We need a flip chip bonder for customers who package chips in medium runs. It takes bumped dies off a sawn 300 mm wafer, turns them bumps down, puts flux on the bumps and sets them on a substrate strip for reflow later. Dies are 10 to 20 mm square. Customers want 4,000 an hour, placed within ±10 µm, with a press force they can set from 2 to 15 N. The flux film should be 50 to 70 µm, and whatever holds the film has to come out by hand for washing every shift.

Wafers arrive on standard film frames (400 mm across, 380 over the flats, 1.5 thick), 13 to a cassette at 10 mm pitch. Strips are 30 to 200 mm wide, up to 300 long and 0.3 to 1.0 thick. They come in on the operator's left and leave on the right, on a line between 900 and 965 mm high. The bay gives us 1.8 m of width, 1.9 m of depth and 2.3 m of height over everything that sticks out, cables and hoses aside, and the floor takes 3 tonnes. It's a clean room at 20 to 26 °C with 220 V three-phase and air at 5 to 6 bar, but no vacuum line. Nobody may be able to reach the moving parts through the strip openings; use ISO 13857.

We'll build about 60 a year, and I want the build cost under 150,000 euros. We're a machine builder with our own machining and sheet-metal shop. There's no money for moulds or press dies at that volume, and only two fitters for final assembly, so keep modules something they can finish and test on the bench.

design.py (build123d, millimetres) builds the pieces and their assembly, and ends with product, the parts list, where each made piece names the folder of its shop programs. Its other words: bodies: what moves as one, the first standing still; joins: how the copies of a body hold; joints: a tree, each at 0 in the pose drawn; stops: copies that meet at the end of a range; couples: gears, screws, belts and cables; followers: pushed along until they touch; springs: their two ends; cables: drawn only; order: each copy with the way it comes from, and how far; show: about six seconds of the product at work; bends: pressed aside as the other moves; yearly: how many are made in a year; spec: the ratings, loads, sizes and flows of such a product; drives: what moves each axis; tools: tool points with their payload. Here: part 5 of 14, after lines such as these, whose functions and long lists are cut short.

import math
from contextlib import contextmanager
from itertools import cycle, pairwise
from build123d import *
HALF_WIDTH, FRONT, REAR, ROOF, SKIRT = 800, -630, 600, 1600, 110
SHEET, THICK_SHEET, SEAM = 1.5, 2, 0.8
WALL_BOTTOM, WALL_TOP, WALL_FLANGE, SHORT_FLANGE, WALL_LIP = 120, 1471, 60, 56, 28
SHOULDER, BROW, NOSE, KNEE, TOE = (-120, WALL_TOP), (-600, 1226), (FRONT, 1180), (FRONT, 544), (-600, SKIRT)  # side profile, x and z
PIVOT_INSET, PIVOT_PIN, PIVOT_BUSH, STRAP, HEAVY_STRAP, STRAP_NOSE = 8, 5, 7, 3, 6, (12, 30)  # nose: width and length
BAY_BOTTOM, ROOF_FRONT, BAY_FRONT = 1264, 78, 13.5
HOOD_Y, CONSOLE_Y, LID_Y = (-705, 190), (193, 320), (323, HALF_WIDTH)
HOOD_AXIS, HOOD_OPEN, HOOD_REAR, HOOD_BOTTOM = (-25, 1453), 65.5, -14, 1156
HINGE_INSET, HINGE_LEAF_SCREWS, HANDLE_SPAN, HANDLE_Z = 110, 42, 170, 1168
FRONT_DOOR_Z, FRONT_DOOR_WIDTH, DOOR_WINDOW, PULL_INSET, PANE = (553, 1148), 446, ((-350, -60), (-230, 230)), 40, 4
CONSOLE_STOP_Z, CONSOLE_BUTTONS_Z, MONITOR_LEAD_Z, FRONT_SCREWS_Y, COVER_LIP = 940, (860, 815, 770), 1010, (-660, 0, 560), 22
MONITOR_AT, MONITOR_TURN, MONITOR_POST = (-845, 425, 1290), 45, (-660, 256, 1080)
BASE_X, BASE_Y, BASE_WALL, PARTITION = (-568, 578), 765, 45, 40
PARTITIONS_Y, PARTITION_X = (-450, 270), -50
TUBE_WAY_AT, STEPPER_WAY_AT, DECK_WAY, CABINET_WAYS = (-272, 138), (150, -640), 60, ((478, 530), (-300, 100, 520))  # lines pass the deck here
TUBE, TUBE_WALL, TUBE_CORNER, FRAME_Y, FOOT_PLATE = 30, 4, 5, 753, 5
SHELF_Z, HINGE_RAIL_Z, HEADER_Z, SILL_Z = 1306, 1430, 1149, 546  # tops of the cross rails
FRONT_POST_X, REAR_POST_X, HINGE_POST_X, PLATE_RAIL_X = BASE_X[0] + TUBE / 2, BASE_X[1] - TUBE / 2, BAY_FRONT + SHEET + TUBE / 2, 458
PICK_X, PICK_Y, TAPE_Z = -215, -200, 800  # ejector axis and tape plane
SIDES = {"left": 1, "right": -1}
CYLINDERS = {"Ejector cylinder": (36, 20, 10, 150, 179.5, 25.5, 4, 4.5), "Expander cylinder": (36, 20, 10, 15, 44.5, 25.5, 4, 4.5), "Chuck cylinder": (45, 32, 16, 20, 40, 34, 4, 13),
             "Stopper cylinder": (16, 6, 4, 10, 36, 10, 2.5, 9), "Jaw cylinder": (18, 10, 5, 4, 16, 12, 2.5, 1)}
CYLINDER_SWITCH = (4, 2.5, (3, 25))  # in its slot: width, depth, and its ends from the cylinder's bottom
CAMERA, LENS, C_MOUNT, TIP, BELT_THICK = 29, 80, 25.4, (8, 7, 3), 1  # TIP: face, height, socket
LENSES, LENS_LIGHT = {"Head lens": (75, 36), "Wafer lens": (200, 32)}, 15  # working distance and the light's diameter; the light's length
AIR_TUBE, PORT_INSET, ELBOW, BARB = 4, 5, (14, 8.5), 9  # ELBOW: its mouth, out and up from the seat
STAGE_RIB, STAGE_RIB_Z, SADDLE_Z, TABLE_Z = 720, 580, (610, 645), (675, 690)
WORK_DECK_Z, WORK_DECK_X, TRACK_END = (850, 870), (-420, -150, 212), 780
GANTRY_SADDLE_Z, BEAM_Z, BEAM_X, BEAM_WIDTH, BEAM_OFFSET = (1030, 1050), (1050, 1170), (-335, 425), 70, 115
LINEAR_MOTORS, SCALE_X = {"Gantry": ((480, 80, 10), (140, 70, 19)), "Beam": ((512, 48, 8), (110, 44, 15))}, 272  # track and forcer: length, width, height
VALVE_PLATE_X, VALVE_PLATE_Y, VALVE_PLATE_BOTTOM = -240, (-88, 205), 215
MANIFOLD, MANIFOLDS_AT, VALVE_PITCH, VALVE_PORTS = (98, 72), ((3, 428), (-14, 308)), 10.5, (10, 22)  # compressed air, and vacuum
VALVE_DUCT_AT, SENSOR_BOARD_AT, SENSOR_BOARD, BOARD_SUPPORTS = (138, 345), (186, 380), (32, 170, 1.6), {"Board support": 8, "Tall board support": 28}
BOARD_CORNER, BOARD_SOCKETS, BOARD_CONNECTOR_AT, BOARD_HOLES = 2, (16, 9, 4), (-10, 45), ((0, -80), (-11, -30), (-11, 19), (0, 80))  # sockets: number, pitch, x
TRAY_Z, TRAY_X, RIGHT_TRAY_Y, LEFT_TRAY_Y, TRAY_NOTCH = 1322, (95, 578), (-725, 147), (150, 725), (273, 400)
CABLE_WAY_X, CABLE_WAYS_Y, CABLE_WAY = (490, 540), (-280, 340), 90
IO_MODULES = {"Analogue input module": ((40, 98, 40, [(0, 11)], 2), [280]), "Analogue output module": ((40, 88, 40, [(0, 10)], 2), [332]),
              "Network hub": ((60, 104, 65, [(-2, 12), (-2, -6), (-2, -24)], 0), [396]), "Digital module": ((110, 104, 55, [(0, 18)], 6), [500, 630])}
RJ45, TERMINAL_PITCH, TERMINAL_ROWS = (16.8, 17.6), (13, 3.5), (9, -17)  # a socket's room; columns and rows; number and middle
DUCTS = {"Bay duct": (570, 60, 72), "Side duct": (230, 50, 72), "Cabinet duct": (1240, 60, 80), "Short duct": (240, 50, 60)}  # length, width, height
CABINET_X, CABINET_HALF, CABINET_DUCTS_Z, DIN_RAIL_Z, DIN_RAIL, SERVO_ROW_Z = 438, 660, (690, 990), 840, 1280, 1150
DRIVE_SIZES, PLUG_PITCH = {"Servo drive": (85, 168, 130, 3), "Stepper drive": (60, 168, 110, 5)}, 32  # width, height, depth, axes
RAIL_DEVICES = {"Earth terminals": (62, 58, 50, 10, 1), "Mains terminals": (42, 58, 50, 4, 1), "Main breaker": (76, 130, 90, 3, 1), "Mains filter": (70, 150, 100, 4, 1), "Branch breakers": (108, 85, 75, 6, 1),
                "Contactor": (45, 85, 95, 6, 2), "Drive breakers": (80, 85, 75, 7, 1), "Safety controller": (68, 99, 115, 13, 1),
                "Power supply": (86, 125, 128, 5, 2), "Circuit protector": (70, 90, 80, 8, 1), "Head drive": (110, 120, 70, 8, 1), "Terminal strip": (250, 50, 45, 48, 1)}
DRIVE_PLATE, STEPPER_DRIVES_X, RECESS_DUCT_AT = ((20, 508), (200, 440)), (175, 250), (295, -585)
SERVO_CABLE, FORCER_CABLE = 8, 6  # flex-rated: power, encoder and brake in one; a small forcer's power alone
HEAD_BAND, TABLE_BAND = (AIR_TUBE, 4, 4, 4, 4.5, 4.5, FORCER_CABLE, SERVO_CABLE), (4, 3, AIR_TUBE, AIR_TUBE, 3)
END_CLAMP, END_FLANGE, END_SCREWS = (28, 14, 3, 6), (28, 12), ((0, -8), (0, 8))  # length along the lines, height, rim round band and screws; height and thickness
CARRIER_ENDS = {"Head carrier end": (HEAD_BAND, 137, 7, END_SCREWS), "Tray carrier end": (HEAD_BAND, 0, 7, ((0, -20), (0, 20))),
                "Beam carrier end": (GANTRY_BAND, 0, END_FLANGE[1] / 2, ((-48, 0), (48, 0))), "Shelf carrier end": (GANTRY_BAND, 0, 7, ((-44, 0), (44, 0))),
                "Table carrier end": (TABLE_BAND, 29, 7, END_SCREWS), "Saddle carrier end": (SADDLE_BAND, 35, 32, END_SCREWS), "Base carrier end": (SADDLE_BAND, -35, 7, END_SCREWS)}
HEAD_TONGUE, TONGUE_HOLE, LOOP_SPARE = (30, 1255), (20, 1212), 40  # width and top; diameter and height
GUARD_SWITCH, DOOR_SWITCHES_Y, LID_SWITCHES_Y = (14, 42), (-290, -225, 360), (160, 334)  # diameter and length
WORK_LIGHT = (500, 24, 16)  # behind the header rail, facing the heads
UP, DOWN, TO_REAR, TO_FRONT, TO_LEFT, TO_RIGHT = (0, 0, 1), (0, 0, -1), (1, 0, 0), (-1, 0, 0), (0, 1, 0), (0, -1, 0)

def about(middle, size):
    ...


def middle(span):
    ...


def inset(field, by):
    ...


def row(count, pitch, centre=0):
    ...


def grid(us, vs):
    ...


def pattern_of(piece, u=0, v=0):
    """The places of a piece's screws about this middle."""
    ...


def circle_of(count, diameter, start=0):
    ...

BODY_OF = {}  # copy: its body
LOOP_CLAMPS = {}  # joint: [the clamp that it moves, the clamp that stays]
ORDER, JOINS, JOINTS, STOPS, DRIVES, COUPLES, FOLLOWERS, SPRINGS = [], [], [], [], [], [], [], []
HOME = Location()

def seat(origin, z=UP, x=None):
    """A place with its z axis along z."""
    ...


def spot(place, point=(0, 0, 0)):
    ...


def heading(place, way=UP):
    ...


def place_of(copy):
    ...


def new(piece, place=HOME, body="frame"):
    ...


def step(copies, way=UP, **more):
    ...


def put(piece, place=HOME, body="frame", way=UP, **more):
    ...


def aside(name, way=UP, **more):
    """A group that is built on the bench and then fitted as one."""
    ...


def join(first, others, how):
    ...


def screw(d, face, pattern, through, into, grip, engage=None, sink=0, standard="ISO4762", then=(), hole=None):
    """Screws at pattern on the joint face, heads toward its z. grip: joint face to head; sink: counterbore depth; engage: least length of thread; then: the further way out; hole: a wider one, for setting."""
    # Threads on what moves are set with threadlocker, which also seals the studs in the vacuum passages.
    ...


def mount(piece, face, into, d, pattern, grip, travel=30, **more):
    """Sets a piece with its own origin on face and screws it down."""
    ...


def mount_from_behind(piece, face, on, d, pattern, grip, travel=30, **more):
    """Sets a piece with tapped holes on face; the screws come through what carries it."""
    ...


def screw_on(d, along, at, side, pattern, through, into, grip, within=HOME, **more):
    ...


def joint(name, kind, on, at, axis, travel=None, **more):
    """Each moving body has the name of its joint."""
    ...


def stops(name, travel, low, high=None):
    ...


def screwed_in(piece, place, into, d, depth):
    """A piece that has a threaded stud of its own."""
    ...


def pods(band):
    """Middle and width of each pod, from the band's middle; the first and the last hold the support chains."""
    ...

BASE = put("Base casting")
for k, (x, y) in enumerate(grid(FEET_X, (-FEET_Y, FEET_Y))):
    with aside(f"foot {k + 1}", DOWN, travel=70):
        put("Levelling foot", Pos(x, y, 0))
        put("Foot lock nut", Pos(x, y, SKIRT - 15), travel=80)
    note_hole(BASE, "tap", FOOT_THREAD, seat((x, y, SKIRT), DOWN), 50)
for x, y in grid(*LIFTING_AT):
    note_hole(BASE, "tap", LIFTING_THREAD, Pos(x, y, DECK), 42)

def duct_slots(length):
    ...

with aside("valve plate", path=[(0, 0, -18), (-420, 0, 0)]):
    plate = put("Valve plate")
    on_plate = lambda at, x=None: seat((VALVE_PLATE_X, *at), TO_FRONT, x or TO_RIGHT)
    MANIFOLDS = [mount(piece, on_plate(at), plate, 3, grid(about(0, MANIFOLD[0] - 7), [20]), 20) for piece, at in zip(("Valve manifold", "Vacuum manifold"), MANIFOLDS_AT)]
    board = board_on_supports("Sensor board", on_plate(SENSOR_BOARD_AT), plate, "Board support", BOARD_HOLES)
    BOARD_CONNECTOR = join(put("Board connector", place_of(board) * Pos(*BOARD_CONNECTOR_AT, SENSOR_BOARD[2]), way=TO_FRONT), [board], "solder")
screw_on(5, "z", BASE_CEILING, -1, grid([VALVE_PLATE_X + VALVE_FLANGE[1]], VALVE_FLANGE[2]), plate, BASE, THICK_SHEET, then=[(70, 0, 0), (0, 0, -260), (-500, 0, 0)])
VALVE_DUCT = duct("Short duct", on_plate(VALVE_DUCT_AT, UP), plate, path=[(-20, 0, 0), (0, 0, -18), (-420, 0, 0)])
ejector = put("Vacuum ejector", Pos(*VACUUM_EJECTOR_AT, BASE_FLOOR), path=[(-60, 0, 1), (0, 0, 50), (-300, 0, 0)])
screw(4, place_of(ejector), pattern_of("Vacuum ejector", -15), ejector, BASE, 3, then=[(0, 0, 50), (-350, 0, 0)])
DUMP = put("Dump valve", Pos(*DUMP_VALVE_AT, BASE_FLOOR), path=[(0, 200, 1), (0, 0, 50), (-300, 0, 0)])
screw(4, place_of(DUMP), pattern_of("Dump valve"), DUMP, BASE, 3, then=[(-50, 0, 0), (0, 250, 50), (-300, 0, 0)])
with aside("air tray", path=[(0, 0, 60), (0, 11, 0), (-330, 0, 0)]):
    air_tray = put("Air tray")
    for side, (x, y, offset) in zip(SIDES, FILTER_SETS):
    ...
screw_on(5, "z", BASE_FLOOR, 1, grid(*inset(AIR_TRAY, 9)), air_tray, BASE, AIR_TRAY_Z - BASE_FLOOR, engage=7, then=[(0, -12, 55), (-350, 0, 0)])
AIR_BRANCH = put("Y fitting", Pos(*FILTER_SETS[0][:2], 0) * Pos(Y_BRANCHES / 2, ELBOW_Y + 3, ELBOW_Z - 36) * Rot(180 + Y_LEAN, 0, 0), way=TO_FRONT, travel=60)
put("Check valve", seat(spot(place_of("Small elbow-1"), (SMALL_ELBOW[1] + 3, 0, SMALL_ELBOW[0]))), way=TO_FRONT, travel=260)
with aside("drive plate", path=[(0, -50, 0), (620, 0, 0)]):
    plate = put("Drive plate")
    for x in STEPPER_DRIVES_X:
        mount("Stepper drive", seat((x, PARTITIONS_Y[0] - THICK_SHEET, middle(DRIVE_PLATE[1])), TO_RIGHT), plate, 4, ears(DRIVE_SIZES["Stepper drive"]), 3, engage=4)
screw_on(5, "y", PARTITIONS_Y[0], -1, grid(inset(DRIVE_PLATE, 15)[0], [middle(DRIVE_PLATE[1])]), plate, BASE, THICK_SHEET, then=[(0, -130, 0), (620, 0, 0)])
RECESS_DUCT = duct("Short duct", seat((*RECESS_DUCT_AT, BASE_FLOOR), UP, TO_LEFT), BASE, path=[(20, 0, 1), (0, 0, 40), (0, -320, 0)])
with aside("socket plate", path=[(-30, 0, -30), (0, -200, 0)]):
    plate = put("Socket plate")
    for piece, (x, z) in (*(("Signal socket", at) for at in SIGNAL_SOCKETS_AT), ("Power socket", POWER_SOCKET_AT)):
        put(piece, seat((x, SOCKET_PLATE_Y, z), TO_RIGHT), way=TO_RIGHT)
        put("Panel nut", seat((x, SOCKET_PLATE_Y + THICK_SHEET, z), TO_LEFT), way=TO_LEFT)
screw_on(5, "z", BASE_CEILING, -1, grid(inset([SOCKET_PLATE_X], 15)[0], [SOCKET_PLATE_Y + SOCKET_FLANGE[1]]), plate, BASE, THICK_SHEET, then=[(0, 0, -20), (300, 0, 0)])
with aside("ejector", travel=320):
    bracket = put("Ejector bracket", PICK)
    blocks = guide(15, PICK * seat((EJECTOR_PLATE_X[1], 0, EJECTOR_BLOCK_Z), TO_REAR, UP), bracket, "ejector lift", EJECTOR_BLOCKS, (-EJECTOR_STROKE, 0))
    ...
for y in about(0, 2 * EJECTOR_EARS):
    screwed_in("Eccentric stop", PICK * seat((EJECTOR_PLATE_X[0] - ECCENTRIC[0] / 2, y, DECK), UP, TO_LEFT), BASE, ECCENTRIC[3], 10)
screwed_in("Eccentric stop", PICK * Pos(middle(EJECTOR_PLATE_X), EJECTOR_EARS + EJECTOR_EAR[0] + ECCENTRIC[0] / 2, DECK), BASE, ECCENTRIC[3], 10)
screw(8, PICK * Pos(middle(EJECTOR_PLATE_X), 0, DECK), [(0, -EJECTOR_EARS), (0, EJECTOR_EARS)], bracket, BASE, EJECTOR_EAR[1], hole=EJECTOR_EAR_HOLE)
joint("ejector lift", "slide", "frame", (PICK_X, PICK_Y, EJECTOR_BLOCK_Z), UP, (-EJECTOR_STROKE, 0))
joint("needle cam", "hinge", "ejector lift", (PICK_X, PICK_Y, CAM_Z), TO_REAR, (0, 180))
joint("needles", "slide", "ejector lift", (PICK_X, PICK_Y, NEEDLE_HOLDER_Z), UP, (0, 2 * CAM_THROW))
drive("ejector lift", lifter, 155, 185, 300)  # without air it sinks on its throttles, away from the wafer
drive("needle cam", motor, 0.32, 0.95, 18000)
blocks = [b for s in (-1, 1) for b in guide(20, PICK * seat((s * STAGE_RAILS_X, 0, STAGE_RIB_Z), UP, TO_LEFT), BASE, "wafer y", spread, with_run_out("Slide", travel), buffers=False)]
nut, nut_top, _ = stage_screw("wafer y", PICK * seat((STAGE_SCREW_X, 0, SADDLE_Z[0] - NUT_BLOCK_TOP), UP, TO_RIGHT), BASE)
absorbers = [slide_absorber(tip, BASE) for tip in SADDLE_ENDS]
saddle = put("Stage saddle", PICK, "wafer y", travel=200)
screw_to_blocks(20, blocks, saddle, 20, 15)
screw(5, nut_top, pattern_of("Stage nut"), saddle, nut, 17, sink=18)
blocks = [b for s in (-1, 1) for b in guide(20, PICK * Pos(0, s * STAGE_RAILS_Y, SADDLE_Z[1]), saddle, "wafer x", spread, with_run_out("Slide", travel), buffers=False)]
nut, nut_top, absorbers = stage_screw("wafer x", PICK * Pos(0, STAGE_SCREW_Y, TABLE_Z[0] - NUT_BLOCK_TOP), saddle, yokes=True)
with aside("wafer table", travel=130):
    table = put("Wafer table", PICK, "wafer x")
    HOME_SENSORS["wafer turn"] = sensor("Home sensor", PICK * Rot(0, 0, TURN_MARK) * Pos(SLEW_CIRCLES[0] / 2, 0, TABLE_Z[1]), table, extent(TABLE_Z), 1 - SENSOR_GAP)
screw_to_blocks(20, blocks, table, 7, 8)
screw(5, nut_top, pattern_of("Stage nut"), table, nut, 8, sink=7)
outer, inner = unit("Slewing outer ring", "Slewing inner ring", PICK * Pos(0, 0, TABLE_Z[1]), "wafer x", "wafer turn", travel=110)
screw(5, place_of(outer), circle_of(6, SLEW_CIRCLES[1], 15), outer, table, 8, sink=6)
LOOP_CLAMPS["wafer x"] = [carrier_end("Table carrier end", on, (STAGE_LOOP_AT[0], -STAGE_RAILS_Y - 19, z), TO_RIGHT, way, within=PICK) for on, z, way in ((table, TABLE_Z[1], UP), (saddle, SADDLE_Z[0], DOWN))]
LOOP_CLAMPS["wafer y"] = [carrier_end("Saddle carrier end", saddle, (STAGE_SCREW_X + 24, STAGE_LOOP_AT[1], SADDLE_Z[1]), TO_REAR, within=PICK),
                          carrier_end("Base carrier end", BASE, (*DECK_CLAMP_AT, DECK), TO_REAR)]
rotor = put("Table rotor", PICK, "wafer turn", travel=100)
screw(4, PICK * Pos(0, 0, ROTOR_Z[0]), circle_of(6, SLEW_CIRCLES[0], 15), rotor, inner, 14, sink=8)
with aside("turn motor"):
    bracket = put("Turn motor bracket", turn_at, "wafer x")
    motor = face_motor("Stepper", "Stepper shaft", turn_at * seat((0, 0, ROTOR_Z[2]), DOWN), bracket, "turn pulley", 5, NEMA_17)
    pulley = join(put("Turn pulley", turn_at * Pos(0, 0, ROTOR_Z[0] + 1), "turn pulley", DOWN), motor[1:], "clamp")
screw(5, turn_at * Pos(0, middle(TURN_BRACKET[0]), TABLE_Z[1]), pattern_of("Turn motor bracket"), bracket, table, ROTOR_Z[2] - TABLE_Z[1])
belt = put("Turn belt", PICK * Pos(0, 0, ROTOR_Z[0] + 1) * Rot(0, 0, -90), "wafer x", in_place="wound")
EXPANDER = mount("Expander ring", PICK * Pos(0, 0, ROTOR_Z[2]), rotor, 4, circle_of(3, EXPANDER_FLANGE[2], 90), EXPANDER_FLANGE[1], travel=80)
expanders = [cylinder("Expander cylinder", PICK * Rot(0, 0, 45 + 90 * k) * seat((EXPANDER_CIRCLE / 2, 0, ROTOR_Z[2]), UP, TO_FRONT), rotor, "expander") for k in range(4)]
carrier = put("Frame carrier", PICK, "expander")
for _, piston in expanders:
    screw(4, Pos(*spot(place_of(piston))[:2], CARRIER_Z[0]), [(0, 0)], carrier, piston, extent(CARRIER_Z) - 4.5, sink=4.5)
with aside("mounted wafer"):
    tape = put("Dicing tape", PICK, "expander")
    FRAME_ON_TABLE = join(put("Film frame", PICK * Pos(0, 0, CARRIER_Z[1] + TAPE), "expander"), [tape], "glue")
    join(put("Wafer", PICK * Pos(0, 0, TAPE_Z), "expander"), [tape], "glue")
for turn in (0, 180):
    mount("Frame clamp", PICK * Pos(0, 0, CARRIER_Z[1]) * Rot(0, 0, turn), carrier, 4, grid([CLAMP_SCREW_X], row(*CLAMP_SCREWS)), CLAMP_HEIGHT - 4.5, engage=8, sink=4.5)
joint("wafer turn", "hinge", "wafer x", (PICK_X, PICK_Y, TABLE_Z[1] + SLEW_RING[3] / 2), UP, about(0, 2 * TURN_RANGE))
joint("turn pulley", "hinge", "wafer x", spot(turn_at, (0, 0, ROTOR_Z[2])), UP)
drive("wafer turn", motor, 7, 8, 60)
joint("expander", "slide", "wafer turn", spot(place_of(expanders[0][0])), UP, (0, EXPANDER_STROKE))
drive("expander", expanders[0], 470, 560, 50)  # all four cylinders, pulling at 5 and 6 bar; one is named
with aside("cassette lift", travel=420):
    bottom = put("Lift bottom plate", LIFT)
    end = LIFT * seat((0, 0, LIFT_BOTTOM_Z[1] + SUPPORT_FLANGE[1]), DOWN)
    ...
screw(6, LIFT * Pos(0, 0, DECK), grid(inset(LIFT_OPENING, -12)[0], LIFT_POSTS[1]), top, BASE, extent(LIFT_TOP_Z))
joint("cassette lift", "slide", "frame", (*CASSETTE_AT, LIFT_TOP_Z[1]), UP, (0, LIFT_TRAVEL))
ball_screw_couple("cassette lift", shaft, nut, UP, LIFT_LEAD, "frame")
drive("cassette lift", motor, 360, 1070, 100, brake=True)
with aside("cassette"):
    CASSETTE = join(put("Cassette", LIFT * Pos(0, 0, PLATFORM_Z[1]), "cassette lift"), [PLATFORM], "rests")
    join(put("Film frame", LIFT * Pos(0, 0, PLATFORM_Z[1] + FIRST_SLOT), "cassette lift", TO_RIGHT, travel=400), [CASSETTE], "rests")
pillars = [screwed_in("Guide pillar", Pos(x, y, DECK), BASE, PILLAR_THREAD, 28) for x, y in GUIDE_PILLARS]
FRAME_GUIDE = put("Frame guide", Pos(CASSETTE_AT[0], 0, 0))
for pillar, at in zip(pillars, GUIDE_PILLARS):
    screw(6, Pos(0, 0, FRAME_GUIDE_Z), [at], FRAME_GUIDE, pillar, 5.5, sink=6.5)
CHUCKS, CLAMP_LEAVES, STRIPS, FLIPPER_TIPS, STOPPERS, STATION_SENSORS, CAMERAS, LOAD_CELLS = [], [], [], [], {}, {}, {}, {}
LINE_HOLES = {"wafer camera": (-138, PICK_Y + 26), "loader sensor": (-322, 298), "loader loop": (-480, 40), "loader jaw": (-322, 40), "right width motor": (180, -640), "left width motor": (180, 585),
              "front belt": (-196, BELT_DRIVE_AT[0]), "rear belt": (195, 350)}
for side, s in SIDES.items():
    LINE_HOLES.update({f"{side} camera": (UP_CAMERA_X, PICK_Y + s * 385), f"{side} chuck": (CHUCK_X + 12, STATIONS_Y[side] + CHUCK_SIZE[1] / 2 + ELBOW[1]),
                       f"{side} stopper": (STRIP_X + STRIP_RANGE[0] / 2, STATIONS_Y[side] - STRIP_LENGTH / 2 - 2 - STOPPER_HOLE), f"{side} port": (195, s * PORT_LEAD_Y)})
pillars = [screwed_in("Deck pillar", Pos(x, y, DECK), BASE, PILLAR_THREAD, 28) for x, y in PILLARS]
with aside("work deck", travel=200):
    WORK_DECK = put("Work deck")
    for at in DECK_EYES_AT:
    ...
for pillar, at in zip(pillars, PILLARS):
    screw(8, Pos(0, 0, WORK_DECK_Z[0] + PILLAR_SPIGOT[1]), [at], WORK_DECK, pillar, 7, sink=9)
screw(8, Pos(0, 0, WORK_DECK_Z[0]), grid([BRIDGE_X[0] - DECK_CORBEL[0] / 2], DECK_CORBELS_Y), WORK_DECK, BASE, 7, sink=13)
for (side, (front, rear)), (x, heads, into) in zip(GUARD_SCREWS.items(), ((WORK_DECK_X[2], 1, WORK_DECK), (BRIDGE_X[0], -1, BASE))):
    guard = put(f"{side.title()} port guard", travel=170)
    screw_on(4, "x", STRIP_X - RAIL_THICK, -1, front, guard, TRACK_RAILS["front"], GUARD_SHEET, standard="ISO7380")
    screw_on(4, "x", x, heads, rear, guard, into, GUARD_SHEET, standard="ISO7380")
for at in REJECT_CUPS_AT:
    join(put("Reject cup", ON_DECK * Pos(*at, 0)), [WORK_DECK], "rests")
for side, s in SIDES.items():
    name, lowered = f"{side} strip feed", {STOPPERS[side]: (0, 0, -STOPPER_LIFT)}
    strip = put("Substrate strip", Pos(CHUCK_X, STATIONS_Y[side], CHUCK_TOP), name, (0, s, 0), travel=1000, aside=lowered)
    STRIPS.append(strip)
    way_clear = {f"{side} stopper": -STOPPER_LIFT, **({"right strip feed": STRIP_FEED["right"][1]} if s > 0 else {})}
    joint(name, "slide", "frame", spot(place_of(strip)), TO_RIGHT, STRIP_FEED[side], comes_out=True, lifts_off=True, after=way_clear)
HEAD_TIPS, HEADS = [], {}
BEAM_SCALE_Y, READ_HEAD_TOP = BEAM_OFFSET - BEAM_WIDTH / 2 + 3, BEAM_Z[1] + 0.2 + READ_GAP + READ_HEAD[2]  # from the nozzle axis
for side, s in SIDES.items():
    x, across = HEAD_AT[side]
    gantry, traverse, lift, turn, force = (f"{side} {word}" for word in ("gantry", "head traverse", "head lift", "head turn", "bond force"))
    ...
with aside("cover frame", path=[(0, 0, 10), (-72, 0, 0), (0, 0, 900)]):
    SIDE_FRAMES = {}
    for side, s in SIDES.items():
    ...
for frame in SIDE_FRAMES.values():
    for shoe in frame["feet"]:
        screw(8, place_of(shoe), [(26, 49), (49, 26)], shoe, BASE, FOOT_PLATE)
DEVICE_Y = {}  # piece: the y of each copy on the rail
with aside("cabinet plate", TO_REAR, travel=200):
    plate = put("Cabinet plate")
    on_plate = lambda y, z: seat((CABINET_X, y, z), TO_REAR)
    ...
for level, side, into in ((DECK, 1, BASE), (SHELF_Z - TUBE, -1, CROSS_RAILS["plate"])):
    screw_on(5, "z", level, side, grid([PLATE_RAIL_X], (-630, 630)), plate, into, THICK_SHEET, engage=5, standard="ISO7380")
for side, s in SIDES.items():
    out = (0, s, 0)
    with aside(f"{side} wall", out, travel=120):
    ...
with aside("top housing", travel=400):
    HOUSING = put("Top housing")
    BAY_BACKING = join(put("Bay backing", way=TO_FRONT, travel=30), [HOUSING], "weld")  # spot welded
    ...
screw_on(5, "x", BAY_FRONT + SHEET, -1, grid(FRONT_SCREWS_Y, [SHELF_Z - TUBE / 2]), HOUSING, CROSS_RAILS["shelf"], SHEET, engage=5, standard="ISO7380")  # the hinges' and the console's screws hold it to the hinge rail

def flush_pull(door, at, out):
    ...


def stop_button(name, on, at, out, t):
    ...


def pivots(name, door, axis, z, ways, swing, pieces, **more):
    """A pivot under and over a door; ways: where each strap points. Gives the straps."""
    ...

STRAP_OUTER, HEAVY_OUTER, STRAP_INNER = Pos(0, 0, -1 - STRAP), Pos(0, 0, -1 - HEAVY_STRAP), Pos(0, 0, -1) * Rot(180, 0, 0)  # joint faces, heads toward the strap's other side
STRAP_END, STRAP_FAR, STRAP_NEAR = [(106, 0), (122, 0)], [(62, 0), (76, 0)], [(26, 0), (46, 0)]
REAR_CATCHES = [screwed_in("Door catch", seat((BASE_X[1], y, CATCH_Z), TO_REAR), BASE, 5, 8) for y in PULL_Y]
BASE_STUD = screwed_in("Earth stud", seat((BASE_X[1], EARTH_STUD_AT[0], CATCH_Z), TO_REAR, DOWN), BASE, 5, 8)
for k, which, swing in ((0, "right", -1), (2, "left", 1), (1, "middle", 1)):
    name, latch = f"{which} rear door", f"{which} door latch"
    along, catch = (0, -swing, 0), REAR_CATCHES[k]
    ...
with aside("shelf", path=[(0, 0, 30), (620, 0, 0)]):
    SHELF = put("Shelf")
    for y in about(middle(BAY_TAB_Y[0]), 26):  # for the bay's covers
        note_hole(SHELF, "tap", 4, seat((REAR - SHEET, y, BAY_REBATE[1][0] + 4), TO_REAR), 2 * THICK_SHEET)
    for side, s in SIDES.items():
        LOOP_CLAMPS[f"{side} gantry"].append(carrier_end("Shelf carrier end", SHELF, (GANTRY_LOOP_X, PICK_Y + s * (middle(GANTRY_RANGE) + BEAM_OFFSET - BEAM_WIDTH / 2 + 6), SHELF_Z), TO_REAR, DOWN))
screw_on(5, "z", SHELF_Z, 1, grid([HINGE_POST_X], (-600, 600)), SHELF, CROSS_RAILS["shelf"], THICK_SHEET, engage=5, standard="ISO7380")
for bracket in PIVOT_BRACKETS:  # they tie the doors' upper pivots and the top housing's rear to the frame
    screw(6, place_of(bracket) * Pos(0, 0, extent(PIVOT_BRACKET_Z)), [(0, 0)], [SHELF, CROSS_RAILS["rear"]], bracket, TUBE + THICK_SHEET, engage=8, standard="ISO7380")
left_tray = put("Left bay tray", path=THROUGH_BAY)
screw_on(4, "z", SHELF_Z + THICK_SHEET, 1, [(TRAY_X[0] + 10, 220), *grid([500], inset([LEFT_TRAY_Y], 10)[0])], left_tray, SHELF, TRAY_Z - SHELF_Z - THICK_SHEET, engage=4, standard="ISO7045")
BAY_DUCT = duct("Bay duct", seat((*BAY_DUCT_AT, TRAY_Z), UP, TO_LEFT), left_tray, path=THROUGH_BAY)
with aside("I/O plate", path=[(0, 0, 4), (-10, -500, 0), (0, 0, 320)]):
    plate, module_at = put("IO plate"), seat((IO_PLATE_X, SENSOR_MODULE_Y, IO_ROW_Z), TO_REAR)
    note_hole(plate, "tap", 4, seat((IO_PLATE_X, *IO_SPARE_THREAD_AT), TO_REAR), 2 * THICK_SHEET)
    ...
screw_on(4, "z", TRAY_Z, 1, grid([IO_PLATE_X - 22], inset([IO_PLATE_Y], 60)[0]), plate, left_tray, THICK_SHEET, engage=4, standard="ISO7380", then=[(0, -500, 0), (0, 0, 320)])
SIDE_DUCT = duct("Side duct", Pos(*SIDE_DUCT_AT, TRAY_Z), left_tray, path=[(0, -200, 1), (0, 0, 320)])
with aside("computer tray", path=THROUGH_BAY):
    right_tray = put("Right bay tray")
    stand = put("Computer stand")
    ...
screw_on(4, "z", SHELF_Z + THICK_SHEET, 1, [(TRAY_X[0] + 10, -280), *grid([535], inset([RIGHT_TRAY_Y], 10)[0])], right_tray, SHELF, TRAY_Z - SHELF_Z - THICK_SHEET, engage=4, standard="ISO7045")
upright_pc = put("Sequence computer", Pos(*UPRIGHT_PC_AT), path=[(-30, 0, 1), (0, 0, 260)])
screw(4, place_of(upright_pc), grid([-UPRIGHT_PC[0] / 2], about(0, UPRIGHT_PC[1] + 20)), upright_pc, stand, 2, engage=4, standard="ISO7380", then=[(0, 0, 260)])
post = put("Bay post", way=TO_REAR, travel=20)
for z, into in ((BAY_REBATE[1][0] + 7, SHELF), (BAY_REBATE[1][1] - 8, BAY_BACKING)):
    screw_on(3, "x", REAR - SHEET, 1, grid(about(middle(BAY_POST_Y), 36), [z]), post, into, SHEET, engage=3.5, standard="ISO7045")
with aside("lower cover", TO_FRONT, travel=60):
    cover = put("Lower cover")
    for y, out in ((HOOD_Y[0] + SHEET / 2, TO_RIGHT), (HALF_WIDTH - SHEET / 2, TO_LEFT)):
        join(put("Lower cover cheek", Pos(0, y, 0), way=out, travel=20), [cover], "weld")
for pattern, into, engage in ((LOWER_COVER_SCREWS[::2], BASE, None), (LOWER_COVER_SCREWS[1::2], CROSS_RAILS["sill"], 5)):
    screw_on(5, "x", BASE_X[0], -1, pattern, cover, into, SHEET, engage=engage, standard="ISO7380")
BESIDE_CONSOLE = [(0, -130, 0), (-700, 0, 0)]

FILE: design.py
with aside("console", TO_FRONT, travel=100):
    console = put("Console")
    for y, out in zip(inset([CONSOLE_Y], THICK_SHEET / 2)[0], (TO_RIGHT, TO_LEFT)):
        join(put("Console cheek", Pos(0, y, 0), way=out, travel=20), [console], "weld")
    stop_button("front stop", console, (FRONT, middle(CONSOLE_Y), CONSOLE_STOP_Z), TO_FRONT, THICK_SHEET)
    for z in CONSOLE_BUTTONS_Z:
        put("Push button", seat((FRONT, middle(CONSOLE_Y), z), TO_FRONT), way=TO_FRONT, travel=40)
        put("Panel nut", seat((FRONT + THICK_SHEET, middle(CONSOLE_Y), z), TO_REAR), way=TO_REAR, travel=40)
    join(put("Console grommet", seat((FRONT + THICK_SHEET, middle(CONSOLE_Y), MONITOR_LEAD_Z), TO_REAR), way=TO_FRONT, travel=10), [console], "snap")
    arm = put("Monitor arm", Pos(*MONITOR_POST), way=TO_FRONT, travel=30)
    screw_on(6, "x", FRONT, 1, grid([MONITOR_POST[1]], about(MONITOR_POST[2], 80)), console, arm, THICK_SHEET, engage=8)
    screen = Pos(*MONITOR_AT) * Rot(0, 0, MONITOR_TURN) * seat((0, 0, 0), TO_FRONT)
    mount_from_behind("Monitor", screen, arm, 4, pattern_of("Monitor"), 4)  # VESA 75
screw_on(5, "z", SILL_Z, 1, grid([FRONT_POST_X], about(middle(CONSOLE_Y), 70)), console, CROSS_RAILS["sill"], THICK_SHEET, engage=5, standard="ISO7380", then=BESIDE_CONSOLE)
screw_on(5, "x", BAY_FRONT + SHEET, -1, grid(about(middle(CONSOLE_Y), 70), [HINGE_RAIL_Z - TUBE / 2]), [console, HOUSING], CROSS_RAILS["hinge"], THICK_SHEET + SHEET, engage=4, standard="ISO7380", then=BESIDE_CONSOLE)

LIGHT_BAR = mount("Work light", seat((BASE_X[0] + TUBE, PICK_Y, HEADER_Z - TUBE / 2), TO_REAR), CROSS_RAILS["header"], 4, pattern_of("Work light"), WORK_LIGHT[2] / 2, engage=4, standard="ISO7380", then=[(0, 0, 700)])
FRONT_PIVOT_X, GUARD_SWITCHES = FRONT + PIVOT_INSET, []
for place in (*(seat((BASE_X[0], y, HEADER_Z - TUBE / 2), TO_FRONT, DOWN) for y in DOOR_SWITCHES_Y), *(Pos(FRONT_POST_X, y, HEADER_Z) for y in LID_SWITCHES_Y)):
    GUARD_SWITCHES.append(screwed_in("Guard switch", place, CROSS_RAILS["header"], 5, 6))
FRONT_DOORS = (("right front door", "Front door", HOOD_Y[0], 1), ("left front door", "Front door", HOOD_Y[1], -1), ("cassette door", "Cassette door", LID_Y[1], -1))
for (name, piece, edge, swing), switch_y in zip(FRONT_DOORS, DOOR_SWITCHES_Y):
    catch = screwed_in("Long door catch", seat((BASE_X[0], switch_y - 50 * swing, HEADER_Z - TUBE / 2), TO_FRONT), CROSS_RAILS["header"], 5, 8)
    with aside(name, TO_FRONT, travel=100):
        door = put(piece, Pos(FRONT, edge, middle(FRONT_DOOR_Z)) * Rot(90 + 90 * swing, 0, 0), name)
        flush_pull(door, (FRONT, edge + swing * (FRONT_DOOR_WIDTH - PULL_INSET), middle(FRONT_DOOR_Z)), TO_FRONT)
        join(put("Guard magnet", seat((FRONT + SHEET, switch_y, HEADER_Z - TUBE / 2), TO_REAR), name, TO_REAR), [door], "glue")
        if piece == "Front door":
            join(put("Door window", place_of(door), name, TO_REAR, travel=30), [door], "glue")
        strap, way, pattern = ("Heavy pivot strap", TO_REAR, STRAP_FAR) if piece == "Front door" else ("Long pivot strap", (3, -4, 0), STRAP_END)
        lower, upper = pivots(name, door, (FRONT_PIVOT_X, edge + swing * PIVOT_INSET), FRONT_DOOR_Z, (way, way), swing, (strap, strap))
    screw(4, place_of(lower) * HEAVY_OUTER, pattern, lower, CROSS_RAILS["sill"], HEAVY_STRAP, engage=4, standard="ISO7380", then=[(-35, 25 * swing, 0), (0, 0, 700)])
    screw(4, place_of(upper) * STRAP_INNER, pattern, upper, CROSS_RAILS["header"], HEAVY_STRAP, engage=4, standard="ISO7380")
    stops(name, [0], (door, catch))

RAISED = Pos(HOOD_AXIS[0], 0, HOOD_AXIS[1]) * Rot(0, HOOD_OPEN, 0) * Pos(-HOOD_AXIS[0], 0, -HOOD_AXIS[1])
SLOPE = Plane(origin=(SHOULDER[0], 0, SHOULDER[1]), x_dir=(BROW[0] - SHOULDER[0], 0, BROW[1] - SHOULDER[1]), z_dir=(SHOULDER[1] - BROW[1], 0, BROW[0] - SHOULDER[0]))  # z points into the machine
for name, piece, span, pose, travel in (("hood", "Hood", HOOD_Y, RAISED, (-HOOD_OPEN, 0)), ("cassette lid", "Cassette lid", LID_Y, HOME, (0, HOOD_OPEN))):
    with aside(name, (-1, 0, 0.3) if name == "hood" else UP, travel=100):
        shell = put(piece, pose, name)
        cheeks = [join(put("Hood cheek", pose * Pos(0, y, 0), name, out, travel=20), [shell], "weld") for y, out in zip(inset([span], THICK_SHEET / 2)[0], (TO_RIGHT, TO_LEFT))]  # TIG, dressed flush
        k, inward, magnet = (1, TO_RIGHT, "Long guard magnet") if name == "hood" else (0, TO_LEFT, "Guard magnet")  # the cheek beside the console
        join(put(magnet, pose * seat((FRONT_POST_X, inset([span], THICK_SHEET)[0][k], HEADER_Z + sum(GUARD_SWITCH)), inward), name, inward), [cheeks[k]], "glue")
        if name == "hood":
            join(put("Hood window", pose * SLOPE.location, name, heading(pose * SLOPE.location), travel=50), [shell], "glue")  # foam tape
        mount_from_behind("Bow handle", pose * seat((FRONT, middle(span), HANDLE_Z), TO_FRONT), shell, 4, grid(about(0, HANDLE_SPAN), [0]), THICK_SHEET, standard="ISO7380")
        hinges = []
        for y in inset([span], HINGE_INSET)[0]:
            axis = Pos(HOOD_AXIS[0], y, HOOD_AXIS[1])
            hinges.append((new("Torque hinge base", axis), new("Torque hinge leaf", pose * axis, name)))
            step(hinges[-1], heading(pose, DOWN), travel=10)
            screw_on(4, "z", WALL_TOP - THICK_SHEET, 1, pattern_of("Torque hinge leaf", HOOD_AXIS[0] - HINGE_LEAF_SCREWS, y), shell, hinges[-1][1], THICK_SHEET, within=pose, engage=4, standard="ISO7380")
    for base, _ in hinges:
        screw_on(5, "x", BAY_FRONT + SHEET, -1, grid(about(place_of(base).position.Y, 62), [HINGE_RAIL_Z - TUBE / 2]), [base, HOUSING], CROSS_RAILS["hinge"], 5 + SHEET, engage=5)
    joint(name, "hinge", "frame", (HOOD_AXIS[0], middle(span), HOOD_AXIS[1]), TO_LEFT, travel, holds_by=list(hinges[0]))
    stops(name, travel, hinges[0])

# ---- Cables and tubes
CABLES, CAMERA_WAYS = [], []
BLACK_CABLE, GREY_CABLE, BEIGE_CABLE, BLUE_CABLE, BLUE_TUBE = "#1c1c1e rubber", "#55585e plastic", "#d8d2bc plastic", "#2858b0 plastic", "#2f86b4 plastic"
# Diameter and sheath; a servo's one cable holds power, encoder and brake
SERVO_LEAD, STEPPER_LEAD, DATA_LEAD, SENSOR_LEAD = (SERVO_CABLE, "#d87018 plastic"), (4, GREY_CABLE), (4.5, BLACK_CABLE), (3, "#c8c8c4 plastic")
POWER_LEAD, CONTROL_LEAD, EARTH_LEAD, MULTICORE, VALVE_LEAD = (6, BLACK_CABLE), (4, BLACK_CABLE), (5, "#8cb428 plastic"), (7, BLACK_CABLE), (2, "#a02428 plastic")
FORCER_LEAD, CARRIER_POD = (FORCER_CABLE, SERVO_LEAD[1]), "#ececea plastic"
BONDING_LEAD = (3.5, EARTH_LEAD[1])  # it ends on a cover's bare metal; the weld stud and its lug are left off
PHASE_CORE, BRANCH_FEED = (4.5, BLACK_CABLE), (9, BLACK_CABLE)  # 4 mm2, as the main breaker's 25 A need
PRESSURE_LINE, VACUUM_LINE, BLOW_OFF_LINE = (AIR_TUBE, "#1c1c1e plastic"), (AIR_TUBE, BLUE_TUBE), (6, "#1c1c1e plastic")


def line(d, finish, *points):
    """A loose run through points."""
    spots = [Vector(p) for p in points]
    ways = [(spots[min(k + 1, len(spots) - 1)] - spots[max(k - 1, 0)]).normalized() for k in range(len(spots))]
    CABLES.append({"d": d, "finish": finish, "through": [["frame", list(p), [round(c, 3) for c in way]] for p, way in zip(points, ways)]})


class Loom:
    """Lines that are tied together along one way; each takes the next free lane round its middle."""  # out of sight the ties are left off

    def __init__(self, pitch, *way, oval=1, lanes=40):
        honeycomb = [((i + j % 2 / 2) * pitch, j * pitch * math.sin(math.pi / 3)) for i, j in grid(range(-6, 7), range(-6, 7))]
        self.way, self.free = [Vector(p) for p in way], cycle(sorted(honeycomb, key=lambda at: math.hypot(at[0], at[1] / oval))[:lanes])

    def lane(self):
        runs = [(b - a).normalized() for a, b in pairwise(self.way)]
        points = [Vector(spot(seat(self.way[0], runs[0]), (*next(self.free), 0)))]
        for corner, run, onward in zip(self.way[1:], runs, runs[1:] + runs[-1:]):
            points.append(points[-1] + run * ((corner - points[-1]).dot(run + onward) / run.dot(run + onward)))
        return points

    def gate(self, outside, inside):
        return [inside]


class Duct(Loom):
    """Lines pass its open ends or the nearest slot."""

    def __init__(self, copy, pitch, lanes, beyond=90):
        self.place, self.size = place_of(copy), DUCTS[copy.rpartition("-")[0]]
        super().__init__(pitch, *(spot(self.place, (u, 0, self.size[2] / 2)) for u in about(0, self.size[0] + 2 * beyond)), lanes=lanes)

    def gate(self, outside, inside):
        (length, width, height), (u, v, w) = self.size, spot(self.place.inverse(), outside)
        if abs(u) > length / 2 or abs(v) < width / 2:
            return [inside]
        u, side, w = min(duct_slots(length), key=lambda slot: abs(slot - u)), math.copysign(1, v), min(max(w, 19), height - 19)
        return [Vector(spot(self.place, (u, side * out, w))) for out in (width / 2 + 14, min(side * spot(self.place.inverse(), inside)[1], width / 2 - 28))]

def nearest_on(lane, point):
    """The stretch of a lane that comes nearest to point, and the place on it."""
    feet = [a + (b - a) * min(max((point - a).dot(b - a) / (b - a).dot(b - a), 0), 1) for a, b in pairwise(lane)] or lane
    return min(enumerate(feet), key=lambda foot: (foot[1] - point).length)


def junction(first, second):
    """Where a line leaves one lane for the next."""
    entries = [nearest_on(second, nearest_on(first, end)[1]) for end in (first[0], first[-1], second[0], second[-1])]
    return min(((nearest_on(first, entry[1]), entry) for entry in entries), key=lambda pair: (pair[0][1] - pair[1][1]).length)


def lead(kind, *way):
    """A laid line. way holds looms, and corners as (x, y, z), with their body and radius if these are not the frame and five diameters."""
    (d, finish), points = kind, []
    lanes = [item.lane() if isinstance(item, Loom) else [Vector(item[:3])] for item in way]
    meetings = [junction(*pair) for pair in pairwise(lanes)]
    for k, (item, lane) in enumerate(zip(way, lanes)):
        if isinstance(item, Loom):
            ((_, before), (i, first)), ((j, last), (_, after)) = meetings[k - 1:k + 1]
            passed = [p for p in lane[i + 1:j + 1] + lane[j + 1:i + 1][::-1] if min((p - first).length, (p - last).length) > 5 * d]
            points += [tuple(p) for p in item.gate(before, first) + passed + item.gate(after, last)[::-1]]
        else:
            points.append(item)
    points = [(*p, *("frame", 5 * d)[len(p) - 3:]) for k, p in enumerate(points) if not k or math.dist(p[:3], points[k - 1][:3]) > 1]
    runs = [Vector(b[:3]) - Vector(a[:3]) for a, b in pairwise(points)]
    runs, through = [runs[0], *runs, runs[-1]], []
    wanted = [0, *(p[4] * math.tan(math.radians(a.get_angle(b)) / 2) + 1e-6 for p, (a, b) in zip(points, pairwise(runs))), 0]
    for k, point in enumerate(points):
        reach = wanted[k + 1] * min(1, *(runs[k + j].length / (wanted[k + j] + wanted[k + j + 1]) for j in (0, 1)))  # neighbouring bends share a short run
        for side, run in ((-1, runs[k].normalized()), (1, runs[k + 1].normalized())):
            at = [round(c, 1) for c in Vector(point[:3]) + run * side * reach]
            if not through or math.dist(at, through[-1][1]) > 0.5:
                through.append([point[3], at, [round(c, 3) for c in run]])
    CABLES.append({"d": d, "finish": finish, "through": through})


def on(copy, *points):
    """Corners in a copy's own coordinates; they move with it."""
    return [(*spot(place_of(copy), p), BODY_OF[copy]) for p in points]


def carried(body, *points, within=HOME):
    return [(*spot(within, p[:3]), body, *p[3:]) for p in points]


def held(clamp, lane):
    """Where a carrier's end holds this line; the support chains lie before the first and after the last."""
    band, aside, level, _ = CARRIER_ENDS[clamp.rpartition("-")[0]]
    return on(clamp, (aside + pods(band)[lane + 1][0], 0, level))[0]


def rolling_loop(moving, fixed, way):
    """A self-supporting flat loop, long enough for its axis's whole travel; the bend lies toward way."""
    axis, way, apart = next(j for j in JOINTS if j["name"] == moving[3]), Vector(way), Vector(moving[:3]) - Vector(fixed[:3])
    ahead = apart.dot(way)
    straight, r = max(abs(ahead + end * way.dot(Vector(axis["axis"]))) for end in axis["range"]) + LOOP_SPARE, (apart - way * ahead).length / 2
    return [moving, *((*(Vector(end[:3]) + way * ((straight + s * ahead) / 2 + r)), end[3], r) for end, s in ((moving, -1), (fixed, 1))), fixed]


def clamped_loop(name, lane, before, after):
    """An axis's loop with a straight run before its first clamp and after its second."""
    ends, way = [held(clamp, lane) for clamp in LOOP_CLAMPS[name]], CARRIER_BENDS[name]
    first, last = ((*(Vector(end[:3]) - Vector(way) * run), end[3]) for end, run in zip(ends, (before, after)))
    return [first, *rolling_loop(*ends, way), last]


def cylinder_port(copy, port, out):
    size, length = CYLINDERS[copy.rpartition("-")[0]][0:5:4]
    return on(copy, *((size / 2 + x, 0, (PORT_INSET, length - PORT_INSET)[port]) for x in (-3, out)))


def piston_switch(copy, out):
    return on(copy, *((0, CYLINDERS[copy.rpartition("-")[0]][0] / 2 + y, middle(CYLINDER_SWITCH[2])) for y in (0, out)))


def terminal(piece, pole, side=1, copy=0):
    """The way into a pole of a device on the rail, from above or below."""
    width, height, depth, poles, _ = RAIL_DEVICES[piece]
    return [(CABINET_X + depth - 27, row(poles, (width - 2) / poles, DEVICE_Y[piece][copy])[pole], DIN_RAIL_Z + side * (height / 2 + out)) for out in (22, 0)]


def to_terminal(piece, pole, side=1, copy=0):
    return [UPPER_WAY if side > 0 else LOWER_WAY, *terminal(piece, pole, side, copy)]


def to_strip(side):
    return to_terminal("Terminal strip", next(FREE_TERMINALS[side]), side)


def to_earth(side=1):
    """Each protective conductor has a clamp to itself."""
    return to_terminal("Earth terminals", next(EARTH_POLES[side]), side)


def to_safety(side):
    """Each switch has a two-channel input to itself, and each coil or valve an output."""
    return to_terminal("Safety controller", next(SAFETY_POLES[side]), side)


def to_servo_drive(name, side=1):
    """Motor plugs lie on the left, encoder plugs on the right; their cables leave sideways."""
    k, axis = divmod(SERVO_AXES.index(name), 3)
    (width, height, depth, _), y, z = DRIVE_SIZES["Servo drive"], SERVO_DRIVES_Y[k], row(3, PLUG_PITCH, SERVO_ROW_Z)[axis]
    x, beside, low = CABINET_X + depth - 5, y + side * (width / 2 + 5 * axis), SERVO_ROW_Z - height / 2 - 22
    return [UPPER_WAY, (x, beside, low), (x, beside, z), (x, y + side * (width / 4 + 7), z)]


def stepper_plug(k, plug, side):
    """Motor plugs lie to the rear, supply and bus to the front."""
    width, _, depth, axes = DRIVE_SIZES["Stepper drive"]
    return [(STEPPER_DRIVES_X[k] + side * width / 4, PARTITIONS_Y[0] - THICK_SHEET - depth - out, row(axes, PLUG_PITCH, middle(DRIVE_PLATE[1]))[plug]) for out in (35, 0)]


def to_stepper_drive(name):
    return [REAR_LOOM, *stepper_plug(*divmod(STEPPER_AXES.index(name), DRIVE_SIZES["Stepper drive"][3]), 1)]


def valve_port(manifold, name, port=0):
    y, z = MANIFOLDS_AT[manifold]
    return [(VALVE_PLATE_X - out, row(8, -VALVE_PITCH, y)[VALVES[manifold].index(name)], z + VALVE_PORTS[port]) for out in (66 + 6 * port, 34)]


def to_valve(manifold, name, port=0):
    mouth = valve_port(manifold, name, port)
    return [VALVE_WAY, (mouth[0][0] + 14, 78, mouth[0][2] - (56, 10)[manifold] + mouth[0][1] / 3), *mouth]


def module_terminal(piece, column, level):
    _, _, depth, _, columns = IO_MODULES[piece][0]
    return row(columns, TERMINAL_PITCH[0])[column], row(TERMINAL_ROWS[0], TERMINAL_PITCH[1], TERMINAL_ROWS[1])[level], depth + 8


def to_module(copy, u, v, w, aside=0, bulge=14):
    """Out of the bay duct's back, and up in front of a module to this place on its face."""
    lid = TRAY_Z + DUCTS["Bay duct"][2] - place_of(copy).position.Z
    return [BAY_WAY, *on(copy, (u + aside, lid - 30, 16), (u + aside, lid + 4, 16), (u + aside, lid + 10, w + bulge / 2), (u, v, w + bulge), (u, v, w))]


def plug(d, finish, start, end):
    """The moulded plug at a lead's end."""
    line(d, finish, start[:3], end[:3])


def to_sensor_board():
    z = next(FREE_SOCKETS)
    return [VALVE_WAY, *((VALVE_PLATE_X - out, SENSOR_BOARD_AT[0] - BOARD_SOCKETS[2], z) for out in (26, BOARD_SUPPORTS["Board support"] + SENSOR_BOARD[2]))]


MOTORS = {entry["joint"]: entry["by"][0] for entry in DRIVES}
SERVO_AXES = [*(f"{side} {axis}" for side, axis in grid(SIDES, ("gantry", "head traverse", "head lift"))), "wafer x", "wafer y", "cassette lift", "left flipper", "right flipper", "needle cam"]
STEPPER_AXES = ["front belt", "rear belt", *(f"{side} {axis}" for axis, side in grid(("width", "flux slide", "flipper lift"), SIDES)), "loader", "wafer turn"]
VALVES = (("release air", "left chuck", "right chuck", "left stopper", "right stopper", "loader jaw", "expander", "ejector lift"),
          ("left flipper", "left head lift", "right head lift", "left chuck", "right chuck", "ejector lift", "spare", "right flipper"))
VALVES_X = row(len(VALVES[0]), VALVE_PITCH)
SENSED_X = [x for x, name in zip(VALVES_X, VALVES[1]) if name != "spare"]
FREE_TERMINALS, FREE_SOCKETS = {side: iter(range(42)) for side in (1, -1)}, iter(row(*BOARD_SOCKETS[:2], SENSOR_BOARD_AT[1])[::-1])
EARTH_POLES, SAFETY_POLES = ({side: iter(range(RAIL_DEVICES[piece][3])) for side in (1, -1)} for piece in ("Earth terminals", "Safety controller"))
UPPER_WAY, LOWER_WAY, VALVE_WAY, RECESS_WAY = Duct(UPPER_DUCT, 5.5, 55), Duct(LOWER_DUCT, 6.5, 31), Duct(VALVE_DUCT, 5, 37), Duct(RECESS_DUCT, 8, 7)
BAY_WAY, SIDE_WAY = Duct(BAY_DUCT, 7.5, 31, -30), Duct(SIDE_DUCT, 8, 7, 25)
# Looms: under the work deck, on the base's deck, up the cabinet's edges, through the base's rooms
UNDER_DECK, SENSORS_X, TUBES_X, FRONT_LOOM_X = WORK_DECK_Z[0] - 15, -152, -130, -322
OVER_TABLE = TABLE_Z[1] + END_CLAMP[1] / 2
FRONT_LOOM = Loom(5, (FRONT_LOOM_X, 205, UNDER_DECK), (FRONT_LOOM_X, STEPPER_WAY_AT[1], UNDER_DECK), (110, STEPPER_WAY_AT[1], UNDER_DECK))
REAR_LOOM = Loom(5, (STEPPER_WAY_AT[0], 630, UNDER_DECK), (*STEPPER_WAY_AT, UNDER_DECK), (*STEPPER_WAY_AT, 260))
DECK_TUBES = Loom(4.5, (TUBES_X, -600, UNDER_DECK), (TUBES_X, 282, UNDER_DECK), (TUBES_X, 282, 538), (-230, 185, 538))
DECK_SENSORS = Loom(3, (SENSORS_X, -680, UNDER_DECK), (SENSORS_X, 282, UNDER_DECK), (SENSORS_X, 282, 552), (-245, 185, 552))
STAGE_TUBES = Loom(4.5, (250, -400, 516), (250, 185, 516), (-110, 185, 516), (-200, TUBE_WAY_AT[1], 525), (-230, TUBE_WAY_AT[1], 525))
RIGHT_RISER = Loom(6.5, (200, -325, 826), (400, -325, 826), (400, -325, 590), (470, -325, 590), (470, -655, 590), (470, -655, 930))
LEFT_RISER = Loom(7.5, (500, 565, 290), (500, 565, 590), (500, 665, 590), (500, 665, 930))
BAY_RISER = Loom(7.5, *((x, CABLE_WAYS_Y[1], z) for x, z in ((526, TRAY_Z), (526, 1230), (480, 1130), (480, 1070))), oval=3.5)
GANTRY_LOOMS = {"left": Loom(7, (395, 135, 1235), (480, 135, 1235), (480, 135, 1070)), "right": Loom(7, (395, -590, 1250), (395, -695, 1250), (478, -695, 1250), (478, -695, 1050))}
RECESS_LOOM = Loom(7.5, (385, -530, 280), (385, -370, 280), (504, -265, 340), (504, -265, 610))
BASE_LOOM = Loom(7, (-225, TUBE_WAY_AT[1], 195), (-130, TUBE_WAY_AT[1], 195), (-80, TUBE_WAY_AT[1], 270), (504, TUBE_WAY_AT[1], 270), (504, TUBE_WAY_AT[1], 610))
VALVE_LOOM = Loom(2.2, *(corner + Vector(TO_LEFT) * 16 for corner in BASE_LOOM.way))
CONSOLE_LOOM = Loom(5, (-578, 256, 1050), (-578, 256, 570), (-490, 256, 570), (-440, 250, 521), (120, 250, 521), (240, 110, 550), (400, 90, 590), (478, 90, 590), (478, 90, 625))
HEADER_LOOM = Loom(4.5, *((-560, y, HEADER_Z - TUBE - 30) for y in DOOR_SWITCHES_Y[::2]))

# Ring lights are fed from their cameras
for lens in (copy for copy in BODY_OF if copy.startswith((*LENSES, "Prism lens"))):
    out, z = (20, LENS - 22) if "Prism" in lens else (15.5, LENS)
    lead((2, BLACK_CABLE), *on(lens, (out, 0, z), (out + 2, 0, -12), (CAMERA / 2, 0, -12)))

CARRIER_BENDS = {"wafer x": TO_FRONT, "wafer y": TO_LEFT, "left head traverse": TO_FRONT, "right head traverse": TO_FRONT, "left gantry": TO_RIGHT, "right gantry": TO_LEFT}
for name, way in CARRIER_BENDS.items():
    for lane, (_, width) in enumerate(pods(CARRIER_ENDS[LOOP_CLAMPS[name][0].rpartition("-")[0]][0]), -1):
        lead((width, CARRIER_POD), *rolling_loop(*(held(clamp, lane) for clamp in LOOP_CLAMPS[name]), way))

# Heads and gantries: each head's eight lines pass both carriers
for k, (side, s) in enumerate(SIDES.items()):
    gantry, traverse, lift, turn, force = (f"{side} {word}" for word in ("gantry", "head traverse", "head lift", "head turn", "bond force"))
    head, riser, level, beam_z = HEADS[side], GANTRY_LOOMS[side], TONGUE_HOLE[1], middle(BEAM_Z)
    rises = lambda *points: carried(lift, *points, within=head)
    rides = lambda *points: carried(traverse, *points, within=head)
    lanes_y = [spot(head.inverse(), held(LOOP_CLAMPS[traverse][0], lane)[:3])[1] for lane in range(len(HEAD_BAND))]
    through_tongue = {lane: rides((x, -22, level + z), (x, lanes_y[lane], level + z), (s * 55, lanes_y[lane], level + z)) for lane, (x, z) in (*enumerate(circle_of(5, 13)), (7, (0, 0)))}
    beam_y, fixed_y = spot(head, (0, BEAM_OFFSET, 0))[1], held(LOOP_CLAMPS[gantry][1], 0)[1]
    forcer_x, scale_x = (held(LOOP_CLAMPS[gantry][0], lane)[0] for lane in (8, 9))
    lines = [(VACUUM_LINE, rises((0, 0, 1112.5), (0, 0, 1133), (-104, -17, 1095, 40)) + rides((-104, -17, 1178, 40), (6, -22, 1178)) + through_tongue[0],
              [(CABINET_X - 4.5, fixed_y + s * 25, 1200), (CABINET_X - 4.5, fixed_y + s * 25, 670), (300, fixed_y, 670), STAGE_TUBES, *to_valve(1, lift)]),
             (CONTROL_LEAD, rises((-14.4, -4, 1086), (-80, -4, 1086, 40)) + rides((-80, -4, 1166, 40), (2, -22, 1166)) + through_tongue[1], [riser, *to_terminal("Head drive", k)]),
             (STEPPER_LEAD, rises((-14, -10, 1030), (-30, -10, 1030), (-90, -10, 1090, 45)) + rides((-90, -10, 1170, 45), (-5, -22, 1170)) + through_tongue[2], [riser, *to_terminal("Head drive", 2 + k)]),
             (CONTROL_LEAD, rises((-14, -10, 1025), (-32, -10, 1025), (-95, -10, 1088, 50)) + rides((-95, -10, 1175, 50), (-9, -22, 1175)) + through_tongue[3], [riser, *to_terminal("Head drive", 4 + k)]),
             (DATA_LEAD, on(CAMERAS[f"{side} head camera"], (-14.5, 0, 14.5), (-50, 0, 14.5)) + rides((4, -22, 1165)) + through_tongue[4], None),
             (DATA_LEAD, rides((s * 18, BEAM_SCALE_Y, 1190), (s * 55, BEAM_SCALE_Y, 1190), (s * 55, lanes_y[5], 1190)), [riser, *to_servo_drive(traverse, -1)]),
             (FORCER_LEAD, rides((s * 55, 62, 1098), (s * 64.5, 62, 1125), (s * 64.5, 62, level), (s * 64.5, lanes_y[6], level)), [riser, *to_servo_drive(traverse)]),
             (SERVO_LEAD, rides((-48, 4, level), (-48, -28, level), (0, -28, level)) + through_tongue[7][1:], [riser, *to_servo_drive(lift)]),
             (SERVO_LEAD, carried(gantry, *((x, beam_y + s * y, z) for x, y, z in ((350, 70, 1020), (350, 104, 1020), (forcer_x, 104, beam_z)))), [riser, *to_servo_drive(gantry)]),
             (DATA_LEAD, carried(gantry, *((x, beam_y + s * y, z) for x, y, z in ((SCALE_X, 18, 1020), (SCALE_X, 75, 1020), (SCALE_X + 14, 75, 1034), (scale_x, 75, 1034), (scale_x, 75, beam_z)))),
              [riser, *to_servo_drive(gantry, -1)])]
    for lane, (kind, start, end) in enumerate(lines):
        start += clamped_loop(traverse, lane, 55, 30) if lane < len(HEAD_BAND) else []
        start += clamped_loop(gantry, lane, abs(start[-1][1] - held(LOOP_CLAMPS[gantry][0], lane)[1]), 45)
        if end:
            lead(kind, *start, *end)
        else:
            CAMERA_WAYS.append([*start, riser, UPPER_WAY])

# Work deck
def down_through(hole, z, body="frame"):
    return [(*LINE_HOLES[hole], z, body), (*LINE_HOLES[hole], UNDER_DECK - 5)]


def camera_tail(name, out):
    return on(CAMERAS[name], *((-CAMERA / 2 - x, 0, CAMERA / 2) for x in (0, out)))
